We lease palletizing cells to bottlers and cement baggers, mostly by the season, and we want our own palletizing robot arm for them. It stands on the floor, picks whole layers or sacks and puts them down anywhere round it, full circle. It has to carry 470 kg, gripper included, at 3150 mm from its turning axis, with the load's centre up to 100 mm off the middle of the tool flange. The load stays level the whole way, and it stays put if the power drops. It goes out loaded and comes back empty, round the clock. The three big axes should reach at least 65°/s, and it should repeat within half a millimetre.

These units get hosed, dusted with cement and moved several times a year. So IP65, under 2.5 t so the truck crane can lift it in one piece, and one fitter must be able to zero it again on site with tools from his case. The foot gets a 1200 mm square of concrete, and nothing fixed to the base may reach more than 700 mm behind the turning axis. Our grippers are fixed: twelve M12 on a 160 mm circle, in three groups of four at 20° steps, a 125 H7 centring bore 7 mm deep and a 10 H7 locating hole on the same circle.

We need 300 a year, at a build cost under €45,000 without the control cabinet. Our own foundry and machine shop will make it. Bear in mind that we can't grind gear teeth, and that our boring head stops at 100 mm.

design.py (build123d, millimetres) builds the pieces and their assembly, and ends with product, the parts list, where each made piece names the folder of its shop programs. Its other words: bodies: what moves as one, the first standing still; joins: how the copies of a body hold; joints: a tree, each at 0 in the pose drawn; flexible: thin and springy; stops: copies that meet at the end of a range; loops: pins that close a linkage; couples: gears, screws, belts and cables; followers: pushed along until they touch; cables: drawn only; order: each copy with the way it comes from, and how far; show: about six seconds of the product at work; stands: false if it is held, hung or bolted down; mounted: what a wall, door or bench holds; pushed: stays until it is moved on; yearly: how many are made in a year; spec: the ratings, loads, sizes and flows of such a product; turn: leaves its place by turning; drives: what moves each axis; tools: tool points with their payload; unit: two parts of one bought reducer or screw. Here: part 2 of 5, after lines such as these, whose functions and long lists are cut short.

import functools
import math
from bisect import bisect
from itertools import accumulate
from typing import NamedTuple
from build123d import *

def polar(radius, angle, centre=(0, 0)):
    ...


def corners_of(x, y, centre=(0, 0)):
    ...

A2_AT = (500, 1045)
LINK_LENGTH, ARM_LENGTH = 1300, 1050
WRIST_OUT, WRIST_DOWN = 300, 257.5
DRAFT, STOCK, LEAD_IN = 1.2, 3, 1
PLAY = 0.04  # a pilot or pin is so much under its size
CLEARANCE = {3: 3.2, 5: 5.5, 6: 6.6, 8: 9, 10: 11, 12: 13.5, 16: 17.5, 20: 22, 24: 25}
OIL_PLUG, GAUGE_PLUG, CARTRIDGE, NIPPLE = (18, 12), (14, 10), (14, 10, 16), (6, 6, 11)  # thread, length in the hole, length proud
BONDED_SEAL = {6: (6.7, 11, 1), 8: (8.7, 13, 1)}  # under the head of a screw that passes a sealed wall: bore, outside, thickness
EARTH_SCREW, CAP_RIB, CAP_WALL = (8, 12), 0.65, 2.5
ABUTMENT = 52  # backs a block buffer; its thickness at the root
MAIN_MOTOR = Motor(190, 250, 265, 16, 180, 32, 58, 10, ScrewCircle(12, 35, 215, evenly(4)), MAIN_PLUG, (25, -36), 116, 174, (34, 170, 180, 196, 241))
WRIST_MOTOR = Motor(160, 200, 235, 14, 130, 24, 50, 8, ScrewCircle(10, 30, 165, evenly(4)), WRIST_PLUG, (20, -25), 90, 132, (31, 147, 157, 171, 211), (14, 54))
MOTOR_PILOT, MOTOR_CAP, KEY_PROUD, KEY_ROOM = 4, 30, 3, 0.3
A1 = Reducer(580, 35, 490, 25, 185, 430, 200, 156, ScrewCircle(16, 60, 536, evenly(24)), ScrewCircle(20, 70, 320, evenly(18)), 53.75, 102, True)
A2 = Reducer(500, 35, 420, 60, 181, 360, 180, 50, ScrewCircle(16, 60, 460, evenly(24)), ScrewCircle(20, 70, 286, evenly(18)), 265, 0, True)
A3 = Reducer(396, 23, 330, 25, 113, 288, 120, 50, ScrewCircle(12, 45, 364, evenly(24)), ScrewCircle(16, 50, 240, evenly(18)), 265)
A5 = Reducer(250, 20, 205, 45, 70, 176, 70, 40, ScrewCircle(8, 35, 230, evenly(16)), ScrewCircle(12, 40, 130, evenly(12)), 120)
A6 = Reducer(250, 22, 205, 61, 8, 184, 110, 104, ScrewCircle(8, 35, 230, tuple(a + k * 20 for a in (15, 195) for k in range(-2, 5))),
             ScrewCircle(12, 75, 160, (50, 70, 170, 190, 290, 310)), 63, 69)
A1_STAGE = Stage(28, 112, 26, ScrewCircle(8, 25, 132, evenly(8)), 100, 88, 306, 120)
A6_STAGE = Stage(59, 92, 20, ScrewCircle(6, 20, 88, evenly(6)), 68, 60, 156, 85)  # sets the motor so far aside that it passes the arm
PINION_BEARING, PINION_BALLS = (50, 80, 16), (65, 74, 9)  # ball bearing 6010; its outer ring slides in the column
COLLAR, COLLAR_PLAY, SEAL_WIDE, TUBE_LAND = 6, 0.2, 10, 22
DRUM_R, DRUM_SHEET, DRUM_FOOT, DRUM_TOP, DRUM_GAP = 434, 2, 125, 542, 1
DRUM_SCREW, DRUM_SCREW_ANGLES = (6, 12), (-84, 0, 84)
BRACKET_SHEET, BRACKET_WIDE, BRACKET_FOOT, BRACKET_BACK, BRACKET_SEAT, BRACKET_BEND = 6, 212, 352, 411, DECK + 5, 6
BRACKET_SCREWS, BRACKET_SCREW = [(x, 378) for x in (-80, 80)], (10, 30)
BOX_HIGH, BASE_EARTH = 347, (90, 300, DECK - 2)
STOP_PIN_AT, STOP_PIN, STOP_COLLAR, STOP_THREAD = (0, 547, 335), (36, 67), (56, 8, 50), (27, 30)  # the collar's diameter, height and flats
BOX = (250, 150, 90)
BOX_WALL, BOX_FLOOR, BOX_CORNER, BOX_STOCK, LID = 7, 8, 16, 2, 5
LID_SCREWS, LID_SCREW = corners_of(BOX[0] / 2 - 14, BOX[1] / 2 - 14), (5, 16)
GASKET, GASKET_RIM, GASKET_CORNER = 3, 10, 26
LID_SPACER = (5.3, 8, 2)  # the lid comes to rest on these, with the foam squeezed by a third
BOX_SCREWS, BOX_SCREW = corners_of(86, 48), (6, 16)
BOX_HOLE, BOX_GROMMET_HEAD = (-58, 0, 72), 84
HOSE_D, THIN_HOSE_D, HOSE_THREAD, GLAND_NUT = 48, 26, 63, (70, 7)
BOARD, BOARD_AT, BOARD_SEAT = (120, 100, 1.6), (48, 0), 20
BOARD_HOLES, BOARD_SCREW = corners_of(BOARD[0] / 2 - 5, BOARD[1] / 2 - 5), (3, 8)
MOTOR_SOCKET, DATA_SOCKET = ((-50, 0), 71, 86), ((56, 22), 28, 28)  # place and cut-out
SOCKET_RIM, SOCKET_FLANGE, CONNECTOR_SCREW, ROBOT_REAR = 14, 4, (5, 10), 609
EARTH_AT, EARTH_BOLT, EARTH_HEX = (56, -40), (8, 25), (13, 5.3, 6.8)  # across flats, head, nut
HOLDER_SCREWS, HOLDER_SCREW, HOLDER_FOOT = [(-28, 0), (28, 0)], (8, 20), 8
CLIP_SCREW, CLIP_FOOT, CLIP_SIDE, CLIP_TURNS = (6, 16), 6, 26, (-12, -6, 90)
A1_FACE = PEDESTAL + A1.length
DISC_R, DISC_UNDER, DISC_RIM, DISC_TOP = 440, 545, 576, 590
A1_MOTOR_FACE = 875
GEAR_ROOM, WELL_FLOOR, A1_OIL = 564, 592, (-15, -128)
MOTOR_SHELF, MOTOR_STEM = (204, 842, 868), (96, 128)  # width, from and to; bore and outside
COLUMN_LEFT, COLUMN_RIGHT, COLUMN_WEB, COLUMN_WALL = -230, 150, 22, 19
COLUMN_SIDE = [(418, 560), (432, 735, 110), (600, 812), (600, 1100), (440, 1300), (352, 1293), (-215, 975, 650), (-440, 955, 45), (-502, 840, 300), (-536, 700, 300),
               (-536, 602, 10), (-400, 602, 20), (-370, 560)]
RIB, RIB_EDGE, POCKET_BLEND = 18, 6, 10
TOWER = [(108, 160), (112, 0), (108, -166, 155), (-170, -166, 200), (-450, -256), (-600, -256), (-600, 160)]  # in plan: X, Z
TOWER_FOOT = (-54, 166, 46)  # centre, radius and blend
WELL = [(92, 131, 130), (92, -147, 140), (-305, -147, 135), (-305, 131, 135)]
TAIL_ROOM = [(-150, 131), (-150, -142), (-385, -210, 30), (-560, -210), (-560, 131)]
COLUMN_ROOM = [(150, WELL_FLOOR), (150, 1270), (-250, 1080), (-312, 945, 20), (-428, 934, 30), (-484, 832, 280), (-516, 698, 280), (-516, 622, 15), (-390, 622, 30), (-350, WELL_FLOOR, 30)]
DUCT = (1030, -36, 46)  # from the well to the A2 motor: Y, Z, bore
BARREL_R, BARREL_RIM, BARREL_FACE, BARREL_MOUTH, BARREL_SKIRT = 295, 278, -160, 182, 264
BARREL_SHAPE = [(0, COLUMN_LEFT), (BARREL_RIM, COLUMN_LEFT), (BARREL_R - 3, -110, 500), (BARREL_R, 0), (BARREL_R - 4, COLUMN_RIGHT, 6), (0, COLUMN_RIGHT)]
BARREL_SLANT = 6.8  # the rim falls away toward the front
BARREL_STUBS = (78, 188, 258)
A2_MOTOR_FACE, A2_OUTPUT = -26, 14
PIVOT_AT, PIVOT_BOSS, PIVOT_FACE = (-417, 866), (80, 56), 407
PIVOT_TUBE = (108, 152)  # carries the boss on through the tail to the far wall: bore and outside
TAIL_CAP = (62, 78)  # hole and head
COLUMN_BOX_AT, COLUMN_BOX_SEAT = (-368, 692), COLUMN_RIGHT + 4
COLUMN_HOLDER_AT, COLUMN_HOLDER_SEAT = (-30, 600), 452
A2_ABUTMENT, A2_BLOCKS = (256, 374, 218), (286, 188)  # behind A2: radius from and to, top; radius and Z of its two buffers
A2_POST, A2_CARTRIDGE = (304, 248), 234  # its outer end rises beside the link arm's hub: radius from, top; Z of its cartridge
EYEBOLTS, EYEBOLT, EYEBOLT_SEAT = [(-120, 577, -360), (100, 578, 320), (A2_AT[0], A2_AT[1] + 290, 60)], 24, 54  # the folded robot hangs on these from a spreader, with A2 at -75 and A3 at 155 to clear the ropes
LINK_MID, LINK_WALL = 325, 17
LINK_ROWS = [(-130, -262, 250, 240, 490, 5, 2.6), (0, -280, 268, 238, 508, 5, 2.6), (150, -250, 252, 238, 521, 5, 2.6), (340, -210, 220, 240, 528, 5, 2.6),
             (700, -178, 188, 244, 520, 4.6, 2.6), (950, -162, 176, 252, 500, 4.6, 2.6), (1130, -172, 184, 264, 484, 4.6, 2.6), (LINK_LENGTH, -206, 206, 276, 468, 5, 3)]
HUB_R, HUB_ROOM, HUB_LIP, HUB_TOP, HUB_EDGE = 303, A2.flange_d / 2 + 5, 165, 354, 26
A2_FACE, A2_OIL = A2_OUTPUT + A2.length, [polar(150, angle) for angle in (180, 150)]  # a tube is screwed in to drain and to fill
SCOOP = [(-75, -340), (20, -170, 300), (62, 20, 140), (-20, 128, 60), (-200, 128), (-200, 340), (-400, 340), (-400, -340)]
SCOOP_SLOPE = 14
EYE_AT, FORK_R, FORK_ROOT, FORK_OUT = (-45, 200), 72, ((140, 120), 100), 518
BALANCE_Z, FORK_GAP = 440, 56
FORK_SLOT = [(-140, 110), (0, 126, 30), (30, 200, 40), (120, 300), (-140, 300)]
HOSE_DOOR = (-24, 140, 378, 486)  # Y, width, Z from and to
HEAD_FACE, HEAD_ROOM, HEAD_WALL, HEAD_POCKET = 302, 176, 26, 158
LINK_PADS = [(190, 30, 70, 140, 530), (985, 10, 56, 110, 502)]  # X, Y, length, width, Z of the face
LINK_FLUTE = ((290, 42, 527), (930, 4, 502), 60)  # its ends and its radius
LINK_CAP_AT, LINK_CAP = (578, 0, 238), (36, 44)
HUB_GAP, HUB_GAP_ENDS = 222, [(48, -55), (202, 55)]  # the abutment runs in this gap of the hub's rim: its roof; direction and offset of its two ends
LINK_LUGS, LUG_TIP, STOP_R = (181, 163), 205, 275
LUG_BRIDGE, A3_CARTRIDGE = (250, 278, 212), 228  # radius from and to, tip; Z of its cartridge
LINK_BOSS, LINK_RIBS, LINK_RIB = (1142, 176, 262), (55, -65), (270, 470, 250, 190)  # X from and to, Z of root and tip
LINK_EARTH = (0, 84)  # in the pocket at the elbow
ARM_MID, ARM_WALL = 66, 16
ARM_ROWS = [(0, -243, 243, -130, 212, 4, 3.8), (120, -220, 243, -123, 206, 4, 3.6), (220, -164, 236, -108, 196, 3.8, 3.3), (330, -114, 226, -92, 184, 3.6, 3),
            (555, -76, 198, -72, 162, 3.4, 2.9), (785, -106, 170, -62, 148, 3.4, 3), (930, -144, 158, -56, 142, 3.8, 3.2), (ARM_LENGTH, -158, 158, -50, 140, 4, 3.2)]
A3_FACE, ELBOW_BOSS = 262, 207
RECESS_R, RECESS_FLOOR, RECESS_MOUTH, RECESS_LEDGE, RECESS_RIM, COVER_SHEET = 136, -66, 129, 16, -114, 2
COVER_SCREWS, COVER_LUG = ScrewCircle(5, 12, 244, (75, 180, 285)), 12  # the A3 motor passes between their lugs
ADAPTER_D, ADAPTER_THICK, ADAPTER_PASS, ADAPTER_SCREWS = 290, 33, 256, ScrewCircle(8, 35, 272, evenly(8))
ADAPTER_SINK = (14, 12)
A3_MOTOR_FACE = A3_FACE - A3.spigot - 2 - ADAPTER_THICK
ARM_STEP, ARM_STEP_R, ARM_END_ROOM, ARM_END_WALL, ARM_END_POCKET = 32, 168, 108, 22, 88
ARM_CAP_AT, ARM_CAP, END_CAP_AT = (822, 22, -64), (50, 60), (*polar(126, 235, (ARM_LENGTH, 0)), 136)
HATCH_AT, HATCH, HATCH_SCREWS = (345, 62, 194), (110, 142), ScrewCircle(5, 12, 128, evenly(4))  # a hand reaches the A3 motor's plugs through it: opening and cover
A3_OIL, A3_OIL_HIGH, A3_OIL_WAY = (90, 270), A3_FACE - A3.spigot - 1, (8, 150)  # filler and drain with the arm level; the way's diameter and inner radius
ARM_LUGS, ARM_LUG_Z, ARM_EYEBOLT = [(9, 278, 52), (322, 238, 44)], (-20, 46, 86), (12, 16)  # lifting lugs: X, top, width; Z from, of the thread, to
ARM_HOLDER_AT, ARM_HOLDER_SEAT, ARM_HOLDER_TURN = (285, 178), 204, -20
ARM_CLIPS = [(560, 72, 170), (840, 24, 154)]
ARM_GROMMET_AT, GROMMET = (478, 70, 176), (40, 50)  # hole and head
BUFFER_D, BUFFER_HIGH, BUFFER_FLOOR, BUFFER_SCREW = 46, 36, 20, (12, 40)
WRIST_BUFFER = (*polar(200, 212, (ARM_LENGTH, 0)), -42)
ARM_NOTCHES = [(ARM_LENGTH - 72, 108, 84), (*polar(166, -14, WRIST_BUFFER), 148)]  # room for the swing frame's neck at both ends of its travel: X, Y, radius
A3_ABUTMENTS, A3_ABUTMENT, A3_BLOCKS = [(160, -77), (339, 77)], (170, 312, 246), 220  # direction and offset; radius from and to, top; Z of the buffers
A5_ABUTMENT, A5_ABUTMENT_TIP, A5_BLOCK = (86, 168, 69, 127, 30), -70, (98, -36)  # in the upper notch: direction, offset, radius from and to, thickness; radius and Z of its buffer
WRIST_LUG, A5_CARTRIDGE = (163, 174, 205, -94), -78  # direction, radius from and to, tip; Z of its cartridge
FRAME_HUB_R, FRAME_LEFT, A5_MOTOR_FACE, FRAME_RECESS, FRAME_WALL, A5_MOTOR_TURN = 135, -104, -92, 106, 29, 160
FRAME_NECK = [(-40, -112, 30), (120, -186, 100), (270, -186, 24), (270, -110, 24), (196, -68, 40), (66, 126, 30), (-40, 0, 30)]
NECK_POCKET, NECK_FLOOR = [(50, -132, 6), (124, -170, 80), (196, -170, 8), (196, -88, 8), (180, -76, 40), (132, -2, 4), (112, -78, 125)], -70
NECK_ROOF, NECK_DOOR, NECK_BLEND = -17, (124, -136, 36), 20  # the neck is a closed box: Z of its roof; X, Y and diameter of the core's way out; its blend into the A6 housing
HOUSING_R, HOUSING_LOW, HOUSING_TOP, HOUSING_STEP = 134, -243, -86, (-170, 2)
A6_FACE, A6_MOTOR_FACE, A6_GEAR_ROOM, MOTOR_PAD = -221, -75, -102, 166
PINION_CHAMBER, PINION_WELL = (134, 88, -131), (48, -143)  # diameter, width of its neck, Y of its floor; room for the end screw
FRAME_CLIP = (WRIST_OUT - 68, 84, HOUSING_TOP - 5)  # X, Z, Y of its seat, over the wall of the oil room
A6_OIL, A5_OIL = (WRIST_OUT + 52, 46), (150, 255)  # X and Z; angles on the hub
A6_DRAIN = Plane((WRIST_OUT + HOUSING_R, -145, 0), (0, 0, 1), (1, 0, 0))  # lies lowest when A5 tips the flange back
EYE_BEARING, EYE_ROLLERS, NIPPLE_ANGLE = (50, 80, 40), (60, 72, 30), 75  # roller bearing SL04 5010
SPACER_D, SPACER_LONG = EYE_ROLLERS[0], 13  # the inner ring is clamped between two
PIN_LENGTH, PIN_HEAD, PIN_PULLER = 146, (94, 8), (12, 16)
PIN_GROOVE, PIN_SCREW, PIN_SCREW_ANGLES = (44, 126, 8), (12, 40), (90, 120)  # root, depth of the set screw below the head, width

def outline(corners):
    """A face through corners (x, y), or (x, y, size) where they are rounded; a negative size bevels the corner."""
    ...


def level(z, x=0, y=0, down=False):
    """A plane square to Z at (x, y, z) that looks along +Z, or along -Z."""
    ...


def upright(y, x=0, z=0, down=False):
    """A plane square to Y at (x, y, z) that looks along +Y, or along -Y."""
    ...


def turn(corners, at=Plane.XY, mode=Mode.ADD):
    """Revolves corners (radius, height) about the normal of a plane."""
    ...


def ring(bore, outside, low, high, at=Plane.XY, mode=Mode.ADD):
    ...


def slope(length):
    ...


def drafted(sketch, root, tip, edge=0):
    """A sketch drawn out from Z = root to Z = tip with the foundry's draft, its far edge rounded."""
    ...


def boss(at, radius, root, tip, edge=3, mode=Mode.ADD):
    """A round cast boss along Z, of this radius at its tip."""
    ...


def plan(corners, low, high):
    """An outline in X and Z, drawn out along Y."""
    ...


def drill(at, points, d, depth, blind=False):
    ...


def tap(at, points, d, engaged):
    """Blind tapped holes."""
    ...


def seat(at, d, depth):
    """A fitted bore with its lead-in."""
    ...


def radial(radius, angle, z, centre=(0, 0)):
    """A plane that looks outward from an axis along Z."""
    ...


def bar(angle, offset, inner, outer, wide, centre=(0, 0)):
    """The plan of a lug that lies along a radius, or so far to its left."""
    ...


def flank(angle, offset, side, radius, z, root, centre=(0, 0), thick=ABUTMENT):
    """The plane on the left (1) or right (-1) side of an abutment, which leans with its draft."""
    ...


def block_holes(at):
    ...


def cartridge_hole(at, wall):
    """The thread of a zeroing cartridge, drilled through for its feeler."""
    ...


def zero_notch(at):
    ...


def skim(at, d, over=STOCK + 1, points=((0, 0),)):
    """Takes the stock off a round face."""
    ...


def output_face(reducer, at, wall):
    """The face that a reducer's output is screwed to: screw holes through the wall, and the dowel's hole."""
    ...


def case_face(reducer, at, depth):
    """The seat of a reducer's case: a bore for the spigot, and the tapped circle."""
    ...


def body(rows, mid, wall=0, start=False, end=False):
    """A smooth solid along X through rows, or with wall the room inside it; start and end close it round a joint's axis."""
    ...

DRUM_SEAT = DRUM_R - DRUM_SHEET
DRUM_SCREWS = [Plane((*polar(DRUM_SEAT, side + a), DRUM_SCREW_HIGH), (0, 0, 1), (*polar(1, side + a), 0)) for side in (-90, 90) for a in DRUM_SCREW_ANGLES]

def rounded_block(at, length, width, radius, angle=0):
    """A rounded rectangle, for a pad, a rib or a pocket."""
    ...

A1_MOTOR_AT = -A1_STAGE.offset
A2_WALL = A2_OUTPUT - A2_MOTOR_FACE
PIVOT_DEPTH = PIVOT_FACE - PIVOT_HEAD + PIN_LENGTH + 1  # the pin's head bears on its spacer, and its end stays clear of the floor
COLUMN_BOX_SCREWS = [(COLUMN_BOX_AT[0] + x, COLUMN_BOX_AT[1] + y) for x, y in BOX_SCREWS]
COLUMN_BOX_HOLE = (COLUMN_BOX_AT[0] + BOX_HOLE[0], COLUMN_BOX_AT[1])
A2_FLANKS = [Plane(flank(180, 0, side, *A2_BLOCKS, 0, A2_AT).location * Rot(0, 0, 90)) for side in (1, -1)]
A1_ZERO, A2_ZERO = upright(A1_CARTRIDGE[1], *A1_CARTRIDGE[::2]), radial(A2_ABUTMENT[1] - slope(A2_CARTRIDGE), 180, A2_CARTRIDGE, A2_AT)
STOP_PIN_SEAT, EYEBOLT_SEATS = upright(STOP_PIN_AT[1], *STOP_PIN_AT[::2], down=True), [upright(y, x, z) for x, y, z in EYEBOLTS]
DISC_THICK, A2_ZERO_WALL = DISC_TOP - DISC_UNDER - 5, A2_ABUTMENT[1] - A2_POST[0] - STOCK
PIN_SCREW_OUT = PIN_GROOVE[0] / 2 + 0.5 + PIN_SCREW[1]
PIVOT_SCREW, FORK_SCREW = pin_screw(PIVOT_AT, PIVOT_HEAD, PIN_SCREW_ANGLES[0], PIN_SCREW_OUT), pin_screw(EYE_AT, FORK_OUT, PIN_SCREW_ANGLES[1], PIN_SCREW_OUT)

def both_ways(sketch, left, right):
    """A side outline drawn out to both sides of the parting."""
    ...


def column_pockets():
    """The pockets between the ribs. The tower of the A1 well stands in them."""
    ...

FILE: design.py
@functools.cache
def column_skin():
    """The rotating column as it leaves the sand, with its machining stock and without its cored rooms."""
    a2, (foot_x, foot_r, blend) = level(0, *A2_AT), TOWER_FOOT
    with BuildPart() as sill:  # draft for the floor of the front pockets
        add(both_ways(outline([(0, DISC_UNDER + 10), (DISC_R, DISC_UNDER + 10), (DISC_R, DISC_RIM + 2), (foot_r, DISC_TOP + 3.5), (0, DISC_TOP + 3.5)]), 10 - COLUMN_RIGHT, COLUMN_RIGHT - 10))
        ring(0, 2 * DISC_R - 30, DISC_UNDER, DISC_TOP + 10, upright(0), Mode.INTERSECT)
    with BuildPart() as abutment:
        add(drafted(bar(180, 0, *A2_ABUTMENT[:2], ABUTMENT, A2_AT), 0, A2_POST[1]))
        boss(A2_AT, A2_POST[0] - 1, A2_POST[1] + 1, A2_ABUTMENT[2], 0, Mode.SUBTRACT)
    with BuildPart() as column:
        add(both_ways(outline(COLUMN_SIDE), COLUMN_LEFT, COLUMN_RIGHT))
        add(column_pockets(), mode=Mode.SUBTRACT)
        add(drafted(rounded_block((150, DUCT[0]), 180, DUCT[2] + 36, 34), 0, DUCT[1] - DUCT[2] / 2 - 16, 30))
        turn(BARREL_SHAPE, a2)
        turn([(0, COLUMN_LEFT - 1), (BARREL_RIM - 16, COLUMN_LEFT - 1), (BARREL_RIM - 22, BARREL_FACE, 12), (0, BARREL_FACE)], a2, Mode.SUBTRACT)
        for angle in BARREL_STUBS:
            add(drafted(rounded_block(polar(BARREL_RIM - 38, angle, A2_AT), 60, RIB + 2, 9, angle), BARREL_FACE + 1, BARREL_FACE - 30, RIB_EDGE))
        split(bisect_by=Plane(Pos(A2_AT[0] - BARREL_RIM, 0, COLUMN_LEFT) * Rot(0, -BARREL_SLANT, 0)))
        turn([(0, COLUMN_RIGHT + 1), (BARREL_SKIRT + 8, COLUMN_RIGHT + 1), (BARREL_SKIRT + 3, A2_OUTPUT - 8, -8), (A2.carrier_d / 2 + 14, A2_OUTPUT - 8),
              (A2.carrier_d / 2 + 2, A2_OUTPUT + STOCK), (0, A2_OUTPUT + STOCK)], a2, Mode.SUBTRACT)
        turn([(0, A1_FACE - STOCK), (A1.flange_d / 2, A1_FACE - STOCK), (A1.flange_d / 2 + 2, DISC_UNDER - 2, -7), (DISC_R, DISC_UNDER + 4, -2), (DISC_R, DISC_RIM, 14),
              (foot_r, DISC_TOP), (0, DISC_TOP)], upright(0))
        add(sill.part)
        turn([(0, DISC_RIM), (foot_r + blend + 14, DISC_RIM), (foot_r + blend + 14, DISC_RIM + 6), (foot_r - 4, DISC_TOP + 4, blend), (foot_r - 10, DISC_TOP + 80), (0, DISC_TOP + 80)],
             upright(0, foot_x, -2))
        turn([(0, COLUMN_RIGHT - 5), (PIVOT_BOSS[0], COLUMN_RIGHT - 5), (PIVOT_BOSS[1], PIVOT_FACE + STOCK, 2), (0, PIVOT_FACE + STOCK)], level(0, *PIVOT_AT))
        add(drafted(rounded_block(COLUMN_BOX_AT, BOX[0], BOX[1], BOX_CORNER), COLUMN_RIGHT - 5, COLUMN_BOX_SEAT + STOCK))
        add(drafted(rounded_block((COLUMN_HOLDER_AT[0], COLUMN_HOLDER_AT[1] - 8), 94, 50, 16), DISC_R - 90, COLUMN_HOLDER_SEAT + STOCK))
        add(drafted(rounded_block((COLUMN_HOLDER_AT[0], COLUMN_HOLDER_AT[1] - 2), 30, 52, 12), COLUMN_RIGHT - 5, DISC_R - 80))
        add(abutment.part)
        add(drafted(bar(180, 0, A2_POST[0], A2_AT[0] - TOWER[0][0] + 10, ABUTMENT / 2, A2_AT), 0, COLUMN_RIGHT - 6))
    return column.part


@functools.cache
def column_rooms():
    """The cored rooms of the column, with their prints: the A1 well and gear chamber, the barrel round the A2 motor, and the pivot's tube."""
    spigot, pin, floor = A1.body_d / 2 - STOCK, EYE_BEARING[0] / 2 - STOCK, A2_MOTOR_FACE
    stem, race, (shelf, shelf_low, shelf_high) = upright(0, A1_MOTOR_AT), PINION_BEARING[1] / 2 - STOCK, MOTOR_SHELF
    with BuildPart() as well:
        add(plan(WELL, 560, 1300))
        add(plan(TAIL_ROOM, 560, 1000))
        add(both_ways(outline(COLUMN_ROOM), COLUMN_LEFT, COLUMN_RIGHT), mode=Mode.INTERSECT)
        turn([(0, A1_FACE - 60), (spigot, A1_FACE - 40), (spigot, GEAR_ROOM - 30), (spigot - 35, GEAR_ROOM), (0, GEAR_ROOM)], upright(0))
        ring(0, A1_STAGE.tube_d - 2, GEAR_ROOM - 1, WELL_FLOOR + 1, upright(0))
        add(plan(corners_of(shelf / 2, 170, (A1_MOTOR_AT, 0)), shelf_low, shelf_high), mode=Mode.SUBTRACT)
        extrude(upright(shelf_high, A1_MOTOR_AT) * rounded_block((0, 0), MAIN_MOTOR.square + 4, MAIN_MOTOR.square + 4, 26), A1_MOTOR_FACE + STOCK - shelf_high, mode=Mode.SUBTRACT)
        ring(0, MOTOR_STEM[1], WELL_FLOOR - 1, shelf_low + 1, stem, Mode.SUBTRACT)
        turn([(0, GEAR_ROOM - 1), (race, GEAR_ROOM - 1), (race, WELL_FLOOR - 6), (MOTOR_STEM[0] / 2, WELL_FLOOR - 6), (MOTOR_STEM[0] / 2, A1_MOTOR_FACE + 10), (0, A1_MOTOR_FACE + 10)], stem)
        ring(0, PIVOT_TUBE[1], COLUMN_LEFT, COLUMN_RIGHT, level(0, *PIVOT_AT), Mode.SUBTRACT)
        boss(COLUMN_BOX_HOLE, BOX_HOLE[2] / 2, 110, COLUMN_BOX_SEAT + 40, 0)
    with BuildPart() as barrel:
        turn([(0, COLUMN_LEFT - 30), (BARREL_MOUTH - 3, COLUMN_LEFT - 30), (BARREL_MOUTH, BARREL_FACE), (BARREL_MOUTH, BARREL_FACE + 18), (BARREL_SKIRT, BARREL_FACE + 22, -8),
              (BARREL_SKIRT + 6, floor + 8, -6), (A2.output_screws.pcd / 2 + 28, floor + 8), (A2.output_screws.pcd / 2 + 17, floor - STOCK), (A2.pilot / 2 - STOCK, floor - STOCK),
              (A2.pilot / 2 - STOCK, A2_OUTPUT + STOCK), (A2.pilot / 2 - 5, A2_OUTPUT + 45), (0, A2_OUTPUT + 45)], level(0, *A2_AT))
        ring(0, DUCT[2], 60, 262, Plane((0, DUCT[0], DUCT[1] - 8), (0, 1, 0), (1, 0, 0)))
    with BuildPart() as tube:
        cap, bore, inside = TAIL_CAP[0] / 2 - 2 * STOCK, PIVOT_TUBE[0] / 2, COLUMN_LEFT + COLUMN_WALL + 1
        turn([(0, COLUMN_LEFT - 35), (cap, COLUMN_LEFT - 35), (cap + 2, inside), (bore, inside, -8), (bore - 2, COLUMN_RIGHT), (pin + 14, PIVOT_FACE - PIVOT_DEPTH - 24),
              (pin, PIVOT_FACE - PIVOT_DEPTH - 10), (pin, PIVOT_FACE + STOCK), (pin - 2, PIVOT_FACE + 36), (0, PIVOT_FACE + 36)], level(0, *PIVOT_AT))
    return well.part, barrel.part, tube.part


def make_column():
    a1, ceiling, motor = upright(A1_FACE, down=True), upright(GEAR_ROOM, down=True), upright(A1_MOTOR_FACE, A1_MOTOR_AT)
    left, right = level(A2_MOTOR_FACE, *A2_AT, down=True), level(A2_OUTPUT, *A2_AT)
    with BuildPart() as column:
        add(column_skin())
        add(column_rooms(), mode=Mode.SUBTRACT)
        skim(a1, A1.flange_d + 10)
        case_face(A1, a1, A1.spigot + 2)
        seat(ceiling, A1_STAGE.seal_d, SEAL_WIDE + 2)
        drill(ceiling, [(0, 0)], A1_STAGE.tube_d + 4, 32)
        drill(ceiling, [A1_OIL], OIL_PLUG[0], 32)
        drill(ceiling, [(A1_MOTOR_AT, 0)], PINION_BEARING[1] + PLAY, WELL_FLOOR - GEAR_ROOM)
        extrude(motor * rounded_block((0, 0), MAIN_MOTOR.square + 6, MAIN_MOTOR.square + 6, 26), STOCK + 1, mode=Mode.SUBTRACT)
        seat(motor, MAIN_MOTOR.pilot, MOTOR_PILOT + 1)
        drill(motor, MAIN_MOTOR.screws.points(), MAIN_MOTOR.screws.d, A1_MOTOR_FACE - MOTOR_SHELF[1])
        skim(left, A2.output_screws.pcd + 36)
        skim(right, A2.carrier_d + 10)
        seat(right, A2.pilot, A2_WALL)
        seat(left, A2.pilot, LEAD_IN + 1)
        output_face(A2, right, A2_WALL)
        tap(left, MAIN_MOTOR.screws.points(), MAIN_MOTOR.screws.d, MAIN_MOTOR.screws.length - MAIN_MOTOR.flange)
        skim(level(PIVOT_FACE, *PIVOT_AT), 2 * PIVOT_BOSS[0])
        seat(level(PIVOT_FACE, *PIVOT_AT), EYE_BEARING[0], PIVOT_DEPTH)
        drill(PIVOT_SCREW.offset(1), [(0, 0)], PIN_SCREW[0], PIN_SCREW_OUT)
        drill(level(COLUMN_LEFT, *PIVOT_AT, down=True), [(0, 0)], TAIL_CAP[0], 22)
        extrude(level(COLUMN_BOX_SEAT) * rounded_block(COLUMN_BOX_AT, BOX[0] + 1, BOX[1] + 1, 2), STOCK + 1, mode=Mode.SUBTRACT)
        drill(level(COLUMN_BOX_SEAT), COLUMN_BOX_SCREWS, BOX_SCREW[0], COLUMN_WALL + 5)
        skim(level(COLUMN_HOLDER_SEAT, *COLUMN_HOLDER_AT), 130)
        tap(level(COLUMN_HOLDER_SEAT, *COLUMN_HOLDER_AT), HOLDER_SCREWS, HOLDER_SCREW[0], HOLDER_SCREW[1] - HOLDER_FOOT)
        for at in A2_FLANKS:
            block_holes(at)
        cartridge_hole(A1_ZERO, DISC_THICK)
        cartridge_hole(A2_ZERO, A2_ZERO_WALL)
        skim(STOP_PIN_SEAT, STOP_COLLAR[0] + 4)
        drill(STOP_PIN_SEAT, [(0, 0)], STOP_THREAD[0], DISC_THICK)
        for at in EYEBOLT_SEATS:
            skim(at, EYEBOLT_SEAT, 2 * STOCK)
            drill(at, [(0, 0)], EYEBOLT, DISC_THICK)
    return column.part


def face_at(place, down=False):
    """The plane of a small machined face, given as X, Y, Z."""
    return level(place[2], *place[:2], down=down)


# ---------------------------------------------------------------- link arm

HEAD_AT = (LINK_LENGTH, 0)
A3_OUTPUT = A3_FACE + A3.length
POCKET_FLOOR = A3_OUTPUT + HEAD_WALL
FORK_FACE, BRIDGE_ANGLE = FORK_OUT - 1, sum(LINK_LUGS) / 2  # the pin's head bears on its sleeve, not on the fork
A2_NOTCH = radial(HUB_R - 5 * (LINK_MID - A2_CARTRIDGE) / (LINK_MID - HUB_LIP), 90, A2_CARTRIDGE)
A3_ZERO = radial(LUG_BRIDGE[1] - slope(HEAD_FACE - 14 - A3_CARTRIDGE), BRIDGE_ANGLE, A3_CARTRIDGE, HEAD_AT)


def scoop(inward=0):
    """What is taken from the root of the link arm so that the balancer's rod and the hose can pass."""
    with BuildPart() as cut:
        for z, back in ((HUB_TOP - 2 - inward, 200 * math.tan(math.radians(SCOOP_SLOPE))), (HUB_TOP + 200, 0)):
            add(level(z, inward - back) * outline(SCOOP).face())
        loft(ruled=True)
    return cut.part


def hub_gap():
    """Its ends strike the two A2 buffers flat."""
    first, last = ([polar(offset, angle + 90, polar(r, angle)) for r in (HUB_R / 2, HUB_R + 20)] for angle, offset in HUB_GAP_ENDS)
    with BuildPart() as gap:
        add(drafted(outline([*first, *(polar(2 * HUB_R, angle) for angle in (100, 150)), *last[::-1]]), HUB_LIP - 1, HUB_GAP))
        boss((0, 0), HUB_ROOM, HUB_GAP + 1, A2_FACE - STOCK, 0, Mode.SUBTRACT)
    return gap.part


@functools.cache
def link_skin():
    """The link arm as it leaves the sand, with its machining stock and without its cored rooms."""
    (x0, y0, z0), (x1, y1, z1), flute = LINK_FLUTE
    (root, root_r), (rib_from, rib_to, rib_root, rib_tip) = FORK_ROOT, LINK_RIB
    toward, spread = math.degrees(math.atan2(root[1] - EYE_AT[1], root[0] - EYE_AT[0])), math.degrees(math.acos((FORK_R - root_r) / math.dist(root, EYE_AT)))
    with BuildSketch() as lug:
        with BuildLine():
            eye = ThreePointArc(*(polar(FORK_R, toward + a, EYE_AT) for a in (spread, 180, -spread)))
            heel = ThreePointArc(*(polar(root_r, toward + a, root) for a in (-spread, 0, spread)))
            Line(eye @ 1, heel @ 0)
            Line(heel @ 1, eye @ 0)
        make_face()
    with BuildPart() as link:
        add(body(LINK_ROWS, LINK_MID, end=True))
        add(scoop(), mode=Mode.SUBTRACT)
        ring(0, 2 * flute, -60, x1 - x0 + 60, Plane((x0, y0, z0 + flute), z_dir=(x1 - x0, y1 - y0, z1 - z0)), Mode.SUBTRACT)
        turn([(0, HUB_LIP), (HUB_R - 5, HUB_LIP, 6), (HUB_R, LINK_MID), (HUB_R - 1, HUB_TOP, HUB_EDGE), (0, HUB_TOP)])
        add(hub_gap(), mode=Mode.SUBTRACT)
        add(drafted(lug.sketch, LINK_MID, FORK_OUT - 6, 12))
        boss(EYE_AT, PIN_HEAD[0] / 2 + 4, FORK_OUT - 20, FORK_FACE + STOCK)
        for x, y, length, width, z in LINK_PADS:
            loft([level(z - 20) * rounded_block((x, y), length, width, 8), level(z + STOCK) * rounded_block((x, y), length - 1, width - 1, 8)])
        turn([(0, 200), (HEAD_ROOM + 70, 200), (HEAD_ROOM + 44, HEAD_FACE, 12), (0, HEAD_FACE)], level(0, *HEAD_AT), Mode.SUBTRACT)
        for angle in LINK_LUGS:
            add(drafted(rounded_block(polar(STOP_R, angle, HEAD_AT), 56, 46, 12, angle), HEAD_FACE - 14, LUG_TIP, 6))
        add(drafted(bar(BRIDGE_ANGLE, 0, *LUG_BRIDGE[:2], 70, HEAD_AT), HEAD_FACE - 14, LUG_BRIDGE[2]))
        for y in LINK_RIBS:
            loft([level(rib_root) * bar(0, y, rib_from, rib_to, RIB + 6), level(rib_tip) * bar(0, y, rib_from + 2, rib_from + 40, RIB + 2)])
        boss(LINK_CAP_AT, LINK_CAP[1] / 2 + 4, LINK_CAP_AT[2] + 14, LINK_CAP_AT[2] - STOCK)
        boss(LINK_BOSS, 15, LINK_MID, LINK_BOSS[2])
    return link.part


@functools.cache
def link_rooms():
    """The cored rooms of the link arm: hub, shaft and outer pocket in one, the slot of the fork, and the room of the A3 reducer."""
    door_y, door_wide, door_low, door_high = HOSE_DOOR
    head, spigot, pin = level(0, *HEAD_AT), A2.body_d / 2 - STOCK, EYE_BEARING[0] / 2 - STOCK
    with BuildPart() as shaft:
        add(body(LINK_ROWS[1:], LINK_MID, LINK_WALL))
        add(scoop(LINK_WALL + 3), mode=Mode.SUBTRACT)
        turn([(0, 200), (HEAD_ROOM + 92, 200), (HEAD_ROOM + 62, HEAD_FACE + 18, 20), (HEAD_ROOM + 20, HEAD_FACE + 20, 10), (HEAD_POCKET + 30, 550), (0, 550)], head, Mode.SUBTRACT)
        with BuildSketch(level(HUB_TOP - 18)):
            add(outline([(-140, 92), (12, 108, 40), (48, 194, 50), (150, 306), (-140, 306)]))
        extrude(amount=220, mode=Mode.SUBTRACT)
        turn([(0, HUB_LIP - 40), (HUB_ROOM - 2, HUB_LIP - 40), (HUB_ROOM, A2_FACE - STOCK),
              (spigot, A2_FACE - STOCK), (spigot, A2_FACE + 42), (HUB_R - 24, A2_FACE + 42, -7), (HUB_R - 21, HUB_TOP - 20, -10), (0, HUB_TOP - 20)])
        extrude(Plane.YZ.offset(-20) * rounded_block((door_y, (door_low + door_high) / 2), door_wide, door_high - door_low, 40), 150)
        extrude(Plane.YZ.offset(LINK_LENGTH - 240) * rounded_block((0, POCKET_FLOOR + 34), 100, 62, 30), 110)
        turn([(0, POCKET_FLOOR + STOCK), (HEAD_POCKET - 2, POCKET_FLOOR + STOCK, 6), (HEAD_POCKET + 2, 440), (HEAD_POCKET - 1, 510), (0, 510)], head)
        boss(LINK_CAP_AT, LINK_CAP[0] / 2 - 2 * STOCK, 280, LINK_CAP_AT[2] - 25, 0)
        turn([(0, HUB_TOP - 25), (pin, HUB_TOP - 25), (pin, FORK_OUT + STOCK), (pin - 2, FORK_OUT + 30), (0, FORK_OUT + 30)], level(0, *EYE_AT))
    with BuildPart() as fork:
        extrude(level(BALANCE_Z - FORK_GAP / 2) * outline(FORK_SLOT), FORK_GAP)
    with BuildPart() as recess:
        turn([(0, HEAD_FACE - 45), (HEAD_ROOM - 3, HEAD_FACE - 45), (HEAD_ROOM, HEAD_FACE), (HEAD_ROOM - 2, A3_OUTPUT + 4, -6), (A3.carrier_d / 2 + 10, A3_OUTPUT + 4),
              (A3.carrier_d / 2 + 2, A3_OUTPUT - STOCK), (A3.pilot / 2 - STOCK, A3_OUTPUT - STOCK), (A3.pilot / 2 - STOCK, POCKET_FLOOR + STOCK + 1), (0, POCKET_FLOOR + STOCK + 1)], head)
    return shaft.part, fork.part, recess.part


def pad_holes(pad):
    """Threads for the clamps of a tool's hose."""
    return [(pad[0], pad[1] + side * (pad[3] / 2 - 18)) for side in (-1, 1)]


def make_link_arm():
    hub, head, fork = level(A2_FACE, down=True), level(A3_OUTPUT, *HEAD_AT, down=True), level(FORK_FACE, *EYE_AT)
    with BuildPart() as link:
        add(link_skin())
        add(link_rooms(), mode=Mode.SUBTRACT)
        skim(hub, A2.flange_d + 6)
        case_face(A2, hub, 44)
        drill(level(HUB_TOP), A2_OIL, ARM_CAP[0], 22)  # ways to the A2 oil plugs
        skim(head, A3.carrier_d + 10)
        seat(head, A3.pilot, HEAD_WALL + STOCK + 1)
        output_face(A3, head, HEAD_WALL)
        skim(level(POCKET_FLOOR, *HEAD_AT), A3.output_screws.pcd + 36)
        tap(level(POCKET_FLOOR, *HEAD_AT), [LINK_EARTH], *EARTH_SCREW)
        skim(fork, PIN_HEAD[0] + 16)
        seat(fork, SPACER_D, FORK_FACE - PIVOT_FACE)
        seat(level(PIVOT_FACE, *EYE_AT), EYE_BEARING[0], PIN_LENGTH - FORK_FACE + PIVOT_FACE)
        drill(FORK_SCREW.offset(FORK_R - PIN_SCREW_OUT), [(0, 0)], PIN_SCREW[0], FORK_R)
        for pad in LINK_PADS:
            extrude(level(pad[4]) * rounded_block(pad, pad[2] + 1, pad[3] + 1, 2), STOCK + 1, mode=Mode.SUBTRACT)
            tap(level(pad[4]), pad_holes(pad), 8, 8)
        skim(face_at(LINK_CAP_AT, True), LINK_CAP[1] + 14)
        drill(face_at(LINK_CAP_AT, True), [(0, 0)], LINK_CAP[0], 28)
        zero_notch(A2_NOTCH)
        cartridge_hole(A3_ZERO, LUG_BRIDGE[1] - LUG_BRIDGE[0])
    return link.part


# ---------------------------------------------------------------- arm

WRIST_AT = (ARM_LENGTH, 0)
ADAPTER_GRIP = ADAPTER_THICK - ADAPTER_SINK[1] + BONDED_SEAL[ADAPTER_SCREWS.d][2]
ARM_HOLDER = Plane(level(ARM_HOLDER_SEAT, *ARM_HOLDER_AT).location * Rot(0, 0, ARM_HOLDER_TURN))
A3_FLANKS = [flank(angle, offset, -math.copysign(1, offset), STOP_R, A3_BLOCKS, ARM_MID) for angle, offset in A3_ABUTMENTS]
A5_FLANK = Plane(flank(*A5_ABUTMENT[:2], -1, *A5_BLOCK, ARM_STEP, WRIST_AT, A5_ABUTMENT[-1]).location * Rot(0, 0, 90))
A3_NOTCH = radial(ELBOW_BOSS + 2 * slope(A3_FACE + STOCK - A3_CARTRIDGE), BRIDGE_ANGLE + 90, A3_CARTRIDGE)
A3_OIL_HOLES = [radial(ELBOW_BOSS + 2, angle, A3_OIL_HIGH) for angle in A3_OIL]
A5_ZERO = radial(WRIST_LUG[2] - slope(A5_CARTRIDGE + 30), WRIST_LUG[0], A5_CARTRIDGE, WRIST_AT)
ARM_EYEBOLTS = [upright(top - slope(ARM_MID - ARM_LUG_Z[1]), x, ARM_LUG_Z[1]) for x, top, _ in ARM_LUGS]

@functools.cache
def arm_skin():
    """The arm as it leaves the sand, with its machining stock and without its cored room."""
    wrist, outer = level(0, *WRIST_AT), A5.length + ARM_END_WALL + STOCK
    with BuildPart() as arm:
        add(body(ARM_ROWS, ARM_MID, start=True, end=True))
        boss((0, 0), ELBOW_BOSS, 120, A3_FACE + STOCK, 0)
        ring(0, 3 * RECESS_R, RECESS_RIM - 30, RECESS_RIM, mode=Mode.SUBTRACT)
        boss(WRIST_BUFFER, BUFFER_D / 2 + 1, ARM_MID, WRIST_BUFFER[2] - STOCK)
        turn([(0, -90), (ARM_STEP_R + 6, -90), (ARM_STEP_R, ARM_STEP, 10), (ARM_END_ROOM + 3, ARM_STEP, 3), (ARM_END_ROOM, A5.length - STOCK, 4), (0, A5.length - STOCK)], wrist, Mode.SUBTRACT)
        for x, y, radius in ARM_NOTCHES:
            turn([(0, -90), (radius + 6, -90), (radius, ARM_STEP - 20, -7), (0, ARM_STEP - 20)], level(0, x, y), Mode.SUBTRACT)
        turn([(0, outer), (ARM_END_POCKET, outer, 4), (ARM_END_POCKET + 5, 160), (0, 160)], wrist, Mode.SUBTRACT)
        boss(ARM_CAP_AT, ARM_CAP[1] / 2 + 4, ARM_CAP_AT[2] + 16, ARM_CAP_AT[2] - STOCK)
        boss(ARM_GROMMET_AT, GROMMET[1] / 2 + 4, ARM_GROMMET_AT[2] - 18, ARM_GROMMET_AT[2] + STOCK)
        boss(END_CAP_AT, LINK_CAP[1] / 2 + 3, END_CAP_AT[2] - 36, END_CAP_AT[2] + STOCK)
        boss(HATCH_AT, HATCH[1] / 2 + 1, HATCH_AT[2] - 40, HATCH_AT[2] + STOCK)
        add(drafted(bar(WRIST_LUG[0], 0, *WRIST_LUG[1:3], 30, WRIST_AT), -30, WRIST_LUG[3]))
        add(drafted(bar(*A5_ABUTMENT, WRIST_AT), ARM_STEP, A5_ABUTMENT_TIP))
        add(drafted(rounded_block(ARM_HOLDER_AT, 96, 42, 18, ARM_HOLDER_TURN), ARM_MID + 40, ARM_HOLDER_SEAT + STOCK))
        for x, y, z in ARM_CLIPS:
            boss((x, y), 13, z - 16, z + STOCK)
        for angle, offset in A3_ABUTMENTS:
            add(Pos(0, 0, ARM_MID) * both_ways(bar(angle, offset, *A3_ABUTMENT[:2], ABUTMENT), -12, A3_ABUTMENT[2] - ARM_MID))
        for x, top, wide in ARM_LUGS:
            add(Pos(0, 0, ARM_MID) * both_ways(rounded_block((x, top - 28), wide, 56, 12), *(z - ARM_MID for z in ARM_LUG_Z[::2])))
    return arm.part


@functools.cache
def arm_room():
    """The cored room of the arm, with its prints. It holds the A3 motor."""
    spigot, ledge, cup = A3.body_d / 2 - STOCK, A3_MOTOR_FACE - 24, RECESS_FLOOR + RECESS_LEDGE
    with BuildPart() as room:
        add(body(ARM_ROWS, ARM_MID, ARM_WALL, start=True, end=True))
        turn([(0, -160), (RECESS_R + 22, -160), (RECESS_R + 16, cup, -6), (0, cup)], mode=Mode.SUBTRACT)
        turn([(0, ledge), (ELBOW_BOSS - 12, ledge, -5), (ELBOW_BOSS - 12, 300), (0, 300)], mode=Mode.SUBTRACT)
        turn([(0, -100), (ARM_STEP_R + 20, -100), (ARM_STEP_R + 16, ARM_STEP + 16, -7), (ARM_END_ROOM + 14, ARM_STEP + 16, -4), (ARM_END_ROOM + 13, A5.length + 14, -8),
              (ARM_END_POCKET + 15, A5.length + 22, -3), (ARM_END_POCKET + 19, 200), (0, 200)], level(0, *WRIST_AT), Mode.SUBTRACT)
        for x, y, radius in ARM_NOTCHES:
            turn([(0, -100), (radius + 22, -100), (radius + 16, ARM_STEP - 4, -10), (0, ARM_STEP - 4)], level(0, x, y), Mode.SUBTRACT)
        turn([(0, A3_FACE + 45), (spigot - 2, A3_FACE + 45), (spigot, A3_FACE + STOCK), (spigot, A3_FACE - A3.spigot + 1), (ADAPTER_D / 2 - STOCK, A3_FACE - A3.spigot + 1),
              (ADAPTER_D / 2 - STOCK, A3_MOTOR_FACE + STOCK), (ADAPTER_PASS / 2, A3_MOTOR_FACE + STOCK), (ADAPTER_PASS / 2, ledge - 2), (ADAPTER_D / 2 + 10, ledge - 2, -3),
              (ELBOW_BOSS - 40, A3_FACE - 40, -4), (ELBOW_BOSS - 15, A3_FACE - 40, -5), (ELBOW_BOSS - 14, 100), (RECESS_MOUTH, 0), (RECESS_MOUTH, RECESS_FLOOR - STOCK),
              (RECESS_R + 4, RECESS_FLOOR - STOCK), (RECESS_R + 1, -170), (0, -170)])
        for point in COVER_SCREWS.points():
            boss(point, COVER_LUG, RECESS_FLOOR - STOCK, cup - 1, 0, Mode.SUBTRACT)
        boss(HATCH_AT, HATCH[0] / 2 - 1, ARM_MID + 40, HATCH_AT[2] + 30, 0)
        boss(ARM_CAP_AT, ARM_CAP[0] / 2 - 2 * STOCK, -20, ARM_CAP_AT[2] - 30, 0)
    return room.part


def make_arm():
    elbow, wrist, recess = level(A3_FACE), level(A5.length, *WRIST_AT, down=True), level(RECESS_FLOOR, down=True)
    with BuildPart() as arm:
        add(arm_skin())
        add(arm_room(), mode=Mode.SUBTRACT)
        skim(elbow, 2 * ELBOW_BOSS + 10)
        case_face(A3, elbow, A3.spigot + 2)
        seat(level(A3_MOTOR_FACE + ADAPTER_THICK), ADAPTER_D, ADAPTER_THICK)
        tap(level(A3_MOTOR_FACE), ADAPTER_SCREWS.points(), ADAPTER_SCREWS.d, ADAPTER_SCREWS.length - ADAPTER_GRIP)
        skim(recess, 2 * RECESS_R)
        drill(recess, COVER_SCREWS.points(), COVER_SCREWS.d, RECESS_LEDGE)
        skim(wrist, A5.carrier_d + 10)
        seat(wrist, A5.pilot, ARM_END_WALL + STOCK + 1)
        output_face(A5, wrist, ARM_END_WALL)
        skim(level(A5.length + ARM_END_WALL, *WRIST_AT), A5.output_screws.pcd + 30)
        skim(face_at(ARM_CAP_AT, True), ARM_CAP[1] + 14)
        drill(face_at(ARM_CAP_AT, True), [(0, 0)], ARM_CAP[0], 26)
        skim(face_at(ARM_GROMMET_AT), GROMMET[1] + 14)
        drill(face_at(ARM_GROMMET_AT), [(0, 0)], GROMMET[0], 32)
        skim(face_at(END_CAP_AT), LINK_CAP[1] + 12)
        drill(face_at(END_CAP_AT), [(0, 0)], LINK_CAP[0], 30)
        skim(face_at(HATCH_AT), HATCH[1] + 6)
        tap(face_at(HATCH_AT), HATCH_SCREWS.points(), HATCH_SCREWS.d, HATCH_SCREWS.length - COVER_SHEET)
        zero_notch(A3_NOTCH)
        cartridge_hole(A5_ZERO, WRIST_LUG[2] - WRIST_LUG[1])
        for at in A3_OIL_HOLES:
            tap(at, [(0, 0)], OIL_PLUG[0], OIL_PLUG[1] + 2)
            drill(at, [(0, 0)], A3_OIL_WAY[0], ELBOW_BOSS - A3_OIL_WAY[1], blind=True)
        for at in ARM_EYEBOLTS:
            tap(at.offset(1), [(0, 0)], ARM_EYEBOLT[0], ARM_EYEBOLT[1] + 1)
        skim(ARM_HOLDER, 104)
        tap(ARM_HOLDER, HOLDER_SCREWS, HOLDER_SCREW[0], HOLDER_SCREW[1] - HOLDER_FOOT)
        for place in ARM_CLIPS:
            skim(face_at(place), 32)
            tap(face_at(place), [(0, 0)], CLIP_SCREW[0], CLIP_SCREW[1] - CLIP_FOOT)
        skim(face_at(WRIST_BUFFER, True), BUFFER_D + 8, 2 * STOCK)
        tap(face_at(WRIST_BUFFER, True), [(0, 0)], BUFFER_SCREW[0], BUFFER_SCREW[1] - BUFFER_FLOOR)
        for at in (*A3_FLANKS, A5_FLANK):
            block_holes(at)
    return arm.part


# ---------------------------------------------------------------- swing frame

A6_MOTOR_Z = -A6_STAGE.offset
A5_MOTOR_SEAT = Plane(level(A5_MOTOR_FACE, down=True).location * Rot(0, 0, A5_MOTOR_TURN))
A6_OIL_SEAT = upright(HOUSING_TOP - 4, *A6_OIL)
PAD_FACE = ((0, (MOTOR_PAD / 2 - A6_STAGE.offset + 1) / 2), MOTOR_PAD + 16, A6_STAGE.offset + MOTOR_PAD / 2 + 19)  # centre, width, length
A5_OIL_HOLES = [radial(FRAME_HUB_R, angle, -53) for angle in A5_OIL]
A5_NOTCH = radial(FRAME_HUB_R - 3 * (STOCK - A5_CARTRIDGE) / (STOCK - FRAME_LEFT), WRIST_LUG[0], A5_CARTRIDGE)


@functools.cache
def frame_skin():
    """The swing frame as it leaves the sand, with its machining stock and without its cored rooms."""
    out, top, low, half, (seam, step) = A6_MOTOR_Z - MOTOR_PAD / 2, A6_MOTOR_FACE + STOCK, HOUSING_LOW - STOCK, MOTOR_PAD / 2, HOUSING_STEP
    with BuildPart() as pad:
        extrude(Plane.ZY.offset(-WRIST_OUT) * outline([(0, top + 3.5), (out, top - 1), (out, PINION_CHAMBER[2] - 10, 16), (A6_MOTOR_Z - 20, PINION_CHAMBER[2] - 24), (-HOUSING_R + 16, -200), (0, -200)]), MOTOR_PAD, both=True)
        add(plan([(WRIST_OUT - half - 4, 0), (WRIST_OUT - half, out + 1, 24), (WRIST_OUT + half, out + 1, 24), (WRIST_OUT + half + 4, 0)], -250, 0), mode=Mode.INTERSECT)
    with BuildPart() as housing:
        turn([(0, low), (HOUSING_R, low), (HOUSING_R, HOUSING_TOP, 18), (0, HOUSING_TOP)], upright(0, WRIST_OUT))
        add(both_ways(outline(corners_of(150, 100, (WRIST_OUT, HOUSING_TOP - 101))), -150, 150), mode=Mode.INTERSECT)
        with BuildPart(mode=Mode.PRIVATE) as blend:
            add([housing.part, drafted(outline(corners_of(200, 200, (WRIST_OUT, HOUSING_TOP))), STOCK, -150)])
            corner = blend.faces().filter_by(Plane.XY).sort_by(Axis.Z)[-1].inner_wires()[0]
            fillet(corner.edges().sort_by(Axis.Y)[1:], NECK_BLEND)
            add(drafted(outline(FRAME_NECK), STOCK, STOCK + NECK_BLEND), mode=Mode.INTERSECT)
        turn([(HOUSING_R - step, low), (HOUSING_R + step, low), (HOUSING_R + step, seam + step), (HOUSING_R - step, seam - step)], upright(0, WRIST_OUT), Mode.SUBTRACT)
        add(blend.part)
    with BuildPart() as frame:
        turn([(0, STOCK), (FRAME_HUB_R, STOCK), (FRAME_HUB_R - 3, FRAME_LEFT, 16), (0, FRAME_LEFT)])
        add(drafted(outline(FRAME_NECK), STOCK, FRAME_LEFT + 15, 16))
        turn([(0, FRAME_LEFT - 1), (FRAME_RECESS + 2, FRAME_LEFT - 1), (FRAME_RECESS, A5_MOTOR_FACE - STOCK), (0, A5_MOTOR_FACE - STOCK)], mode=Mode.SUBTRACT)
        add([housing.part, pad.part])
    return frame.part


@functools.cache
def frame_rooms():
    """The cored rooms of the swing frame, with their prints: the two gear chambers and the hollow of the neck."""
    spigot, case, wall = A5.body_d / 2 - STOCK, A6.flange_d / 2 + 1 - STOCK, A5_MOTOR_FACE + FRAME_WALL
    with BuildPart() as hub:
        turn([(0, 40), (spigot - 2, 40), (spigot, STOCK), (spigot, wall, 8), (WRIST_MOTOR.pilot / 2 - STOCK, wall), (WRIST_MOTOR.pilot / 2 - STOCK, A5_MOTOR_FACE - STOCK),
              (WRIST_MOTOR.pilot / 2 - 5, FRAME_LEFT - 25), (0, FRAME_LEFT - 25)])
    with BuildPart() as housing:
        turn([(0, HOUSING_LOW - 50), (case, HOUSING_LOW - 35), (case, A6_FACE - STOCK), (spigot, A6_FACE - STOCK), (spigot, A6_GEAR_ROOM, -2), (A6_STAGE.tube_d / 2 - 1, A6_GEAR_ROOM),
              (A6_STAGE.tube_d / 2 - 1, HOUSING_TOP + 40), (0, HOUSING_TOP + 44)], upright(0, WRIST_OUT))
        room, throat, floor = PINION_CHAMBER
        turn([(0, PINION_WELL[1]), (PINION_WELL[0] / 2 - 8, PINION_WELL[1]), (PINION_WELL[0] / 2 + 2, floor), (room / 2, floor, -3), (room / 2, A6_GEAR_ROOM + 1),
              (0, A6_GEAR_ROOM + 1)], upright(0, WRIST_OUT, A6_MOTOR_Z))
        add(plan(corners_of(throat / 2, 30, (WRIST_OUT, A6_MOTOR_Z + room / 2)), floor + 1, A6_GEAR_ROOM - 1))
    with BuildPart() as neck:
        add(drafted(outline(NECK_POCKET), NECK_ROOF, NECK_FLOOR))
        boss(NECK_DOOR, NECK_DOOR[2] / 2, NECK_ROOF, 50, 0)
        ring(0, 2 * HOUSING_R + 1, HOUSING_LOW, 0, upright(0, WRIST_OUT), Mode.SUBTRACT)
    return hub.part, housing.part, neck.part


def make_swing_frame():
    below, ceiling, pad = upright(A6_FACE, WRIST_OUT, down=True), upright(A6_GEAR_ROOM, WRIST_OUT, down=True), upright(A6_MOTOR_FACE, WRIST_OUT, A6_MOTOR_Z)
    clip, screws = upright(FRAME_CLIP[2], *FRAME_CLIP[:2]), WRIST_MOTOR.screws
    with BuildPart() as frame:
        add(frame_skin())
        add(frame_rooms(), mode=Mode.SUBTRACT)
        skim(level(0), 2 * FRAME_HUB_R + 4)
        case_face(A5, level(0), A5.spigot + 2)
        skim(A5_MOTOR_SEAT, 2 * FRAME_RECESS - 2)
        seat(A5_MOTOR_SEAT, WRIST_MOTOR.pilot, FRAME_WALL)
        tap(A5_MOTOR_SEAT, screws.points(), screws.d, screws.length - WRIST_MOTOR.flange)
        skim(upright(HOUSING_LOW, WRIST_OUT, down=True), 2 * HOUSING_R + 4)
        drill(upright(HOUSING_LOW, WRIST_OUT, down=True), [(0, 0)], A6.flange_d + 2, A6_FACE - HOUSING_LOW)
        case_face(A6, below, A6.spigot + 2)
        seat(ceiling, A6_STAGE.seal_d, SEAL_WIDE)
        drill(ceiling, [(0, 0)], A6_STAGE.tube_d + 4, 34)
        extrude(pad * rounded_block(*PAD_FACE, 10), 8, mode=Mode.SUBTRACT)
        seat(pad, WRIST_MOTOR.pilot, A6_MOTOR_FACE - A6_GEAR_ROOM + 1)
        tap(pad, screws.points(), screws.d, screws.length - WRIST_MOTOR.flange)
        skim(clip, 2 * CLIP_SIDE, points=[(-CLIP_SIDE / 2, 0)])
        tap(clip, [(0, 0)], CLIP_SCREW[0], CLIP_SCREW[1] - CLIP_FOOT)
        skim(A6_OIL_SEAT, 30)
        drill(A6_OIL_SEAT, [(0, 0)], OIL_PLUG[0], 16)
        for at in (*A5_OIL_HOLES, A6_DRAIN):
            drill(at, [(0, 0)], OIL_PLUG[0], 40)
        zero_notch(A5_NOTCH)
    return frame.part


# ---------------------------------------------------------------- sheet pieces, boxes and board

DRUM_HALF = 180 - math.degrees(DRUM_GAP / DRUM_R)
DRUM_WINDOW = (BOX[0] + 10, BOX[1] + 8)


def drum_half(rear):
    """Half of the black drum that covers A1. The rear half has a window for the connector box."""
    side = 90 if rear else -90
    with BuildPart() as half:
        with BuildSketch(Plane.XZ.rotated((0, 0, side - DRUM_HALF / 2))):
            with Locations((DRUM_SEAT, DRUM_FOOT)):
                Rectangle(DRUM_SHEET, DRUM_TOP - DRUM_FOOT, align=Align.MIN)
        revolve(axis=Axis.Z, revolution_arc=DRUM_HALF)
        for at in DRUM_SCREWS[3:] if rear else DRUM_SCREWS[:3]:
            drill(at.offset(DRUM_SHEET + 1), [(0, 0)], CLEARANCE[DRUM_SCREW[0]], 2 * DRUM_SHEET)
        if rear:
            span = 2 * math.degrees(math.asin(DRUM_WINDOW[0] / 2 / DRUM_SEAT))
            with BuildSketch(Plane.XZ.rotated((0, 0, side - span / 2))):
                with Locations((DRUM_R, BOX_HIGH)):
                    Rectangle(10 * DRUM_SHEET, DRUM_WINDOW[1])
            revolve(axis=Axis.Z, revolution_arc=span, mode=Mode.SUBTRACT)
    return half.part


def make_drum_front():
    return drum_half(False)


def make_drum_rear():
    return drum_half(True)


BOX_ON_BASE = Plane((0, BRACKET_BACK, BOX_HIGH), (-1, 0, 0), (0, 1, 0))
BRACKET_TOP = BOX_HIGH + BOX[1] / 2


def make_box_bracket():
    inner, floor = BRACKET_BACK - BRACKET_SHEET, BRACKET_SEAT + BRACKET_SHEET
    with BuildPart() as bracket:
        side = [(BRACKET_FOOT, BRACKET_SEAT), (BRACKET_BACK, BRACKET_SEAT, BRACKET_BEND + BRACKET_SHEET), (BRACKET_BACK, BRACKET_TOP), (inner, BRACKET_TOP),
                (inner, floor, BRACKET_BEND), (BRACKET_FOOT, floor)]
        extrude(Plane.YZ * outline(side), BRACKET_WIDE / 2, both=True)
        drill(level(floor), BRACKET_SCREWS, CLEARANCE[BRACKET_SCREW[0]], BRACKET_SHEET)
        drill(BOX_ON_BASE, BOX_SCREWS, BOX_SCREW[0], BRACKET_SHEET)
        drill(BOX_ON_BASE, [BOX_HOLE[:2]], BOX_HOLE[2], BRACKET_SHEET)
    return bracket.part


BOARD_POSTS = [(BOARD_AT[0] + x, BOARD_AT[1] + y) for x, y in BOARD_HOLES]


@functools.cache
def box_skin():
    """The terminal box as it leaves the sand."""
    top, rim = BOX[2] + BOX_STOCK, 2 * (BOX_WALL + slope(BOX[2]))
    with BuildPart() as box:
        add(drafted(rounded_block((0, 0), BOX[0], BOX[1], BOX_CORNER), -BOX_STOCK, top))
        add(drafted(rounded_block((0, 0), BOX[0] - rim, BOX[1] - rim, BOX_CORNER - 4), top, BOX_FLOOR, 4), mode=Mode.SUBTRACT)
        for point in LID_SCREWS:
            boss(point, 7, BOX_FLOOR - 1, top, 0)
        for point in BOARD_POSTS:
            boss(point, 4.5, BOX_FLOOR - 1, BOARD_SEAT + BOX_STOCK, 0)
        boss(BOX_HOLE, BOX_HOLE[2] / 2 - STOCK, BOX_FLOOR + 1, -BOX_STOCK - 1, 0, Mode.SUBTRACT)
    return box.part


def make_terminal_box():
    with BuildPart() as box:
        add(box_skin())
        skim(level(0, down=True), 2 * BOX[0])
        skim(level(BOX[2]), 2 * BOX[0])
        skim(level(BOARD_SEAT), 12, points=BOARD_POSTS)
        drill(level(BOX_FLOOR), [BOX_HOLE[:2]], BOX_HOLE[2], BOX_FLOOR)
        drill(level(BOX_FLOOR), BOX_SCREWS, CLEARANCE[BOX_SCREW[0]], BOX_FLOOR)
        tap(level(BOX[2]), LID_SCREWS, LID_SCREW[0], LID_SCREW[1] - LID - LID_SPACER[2])
        tap(level(BOARD_SEAT), BOARD_POSTS, BOARD_SCREW[0], BOARD_SCREW[1] - 1)
    return box.part


def lid_outline(hole=CLEARANCE[LID_SCREW[0]]):
    with BuildSketch() as lid:
        RectangleRounded(BOX[0] - 2, BOX[1] - 2, BOX_CORNER)
        with Locations(*LID_SCREWS):
            Circle(hole / 2, mode=Mode.SUBTRACT)
    return lid.sketch


def socket_screws(socket):
    (x, y), wide, high = socket
    return corners_of(wide / 2 + SOCKET_RIM / 2, high / 2 + SOCKET_RIM / 2, (x, y))


GASKET_HOLE = LID_SPACER[1] + 0.5


def gasket_window():
    x, y = BOX[0] / 2 - GASKET_RIM, BOX[1] / 2 - GASKET_RIM
    return [(i * a, j * b, 4) for i, j in ((1, 1), (-1, 1), (-1, -1), (1, -1)) for a, b in ((x, y - GASKET_CORNER), (x - GASKET_CORNER, y))[::i * j]]


def make_box_gasket():
    with BuildPart() as gasket:
        with BuildSketch():
            add(lid_outline(GASKET_HOLE))
            add(outline(gasket_window()), mode=Mode.SUBTRACT)
        extrude(amount=GASKET)
    return gasket.part


def make_socket_plate():
    with BuildPart() as plate:
        with BuildSketch():
            add(lid_outline())
            for socket in (MOTOR_SOCKET, DATA_SOCKET):
                add(rounded_block(*socket, 3), mode=Mode.SUBTRACT)
        extrude(amount=LID)
        drill(level(LID), socket_screws(MOTOR_SOCKET) + socket_screws(DATA_SOCKET), CONNECTOR_SCREW[0], LID)
        drill(level(LID), [EARTH_AT], CLEARANCE[EARTH_BOLT[0]], LID)
    return plate.part


def make_hose_plate():
    with BuildPart() as plate:
        extrude(lid_outline(), LID)
        drill(level(LID), [BOX_HOLE[:2]], HOSE_THREAD + 1, LID)
        drill(level(LID), [EARTH_AT], CLEARANCE[EARTH_BOLT[0]], LID)
    return plate.part


def make_resolver_board():
    """The bare board that excites the five resolvers, samples them all at once and keeps the zero data."""
    with BuildPart() as board:
        with BuildSketch():
            Rectangle(*BOARD[:2])
        extrude(amount=BOARD[2])
        drill(level(BOARD[2]), BOARD_HOLES, CLEARANCE[3], BOARD[2])
    return board.part


def round_cover(d, screws):
    with BuildPart() as cover:
        with BuildSketch():
            Circle(d / 2)
        extrude(amount=COVER_SHEET)
        drill(level(COVER_SHEET), screws.points(), CLEARANCE[screws.d], COVER_SHEET)
    return cover.part


def make_elbow_cover():
    """Opens the way to the A3 motor, which is sealed by itself."""
    return round_cover(2 * RECESS_R - 2, COVER_SCREWS)


def make_hatch_cover():
    return round_cover(HATCH[1], HATCH_SCREWS)
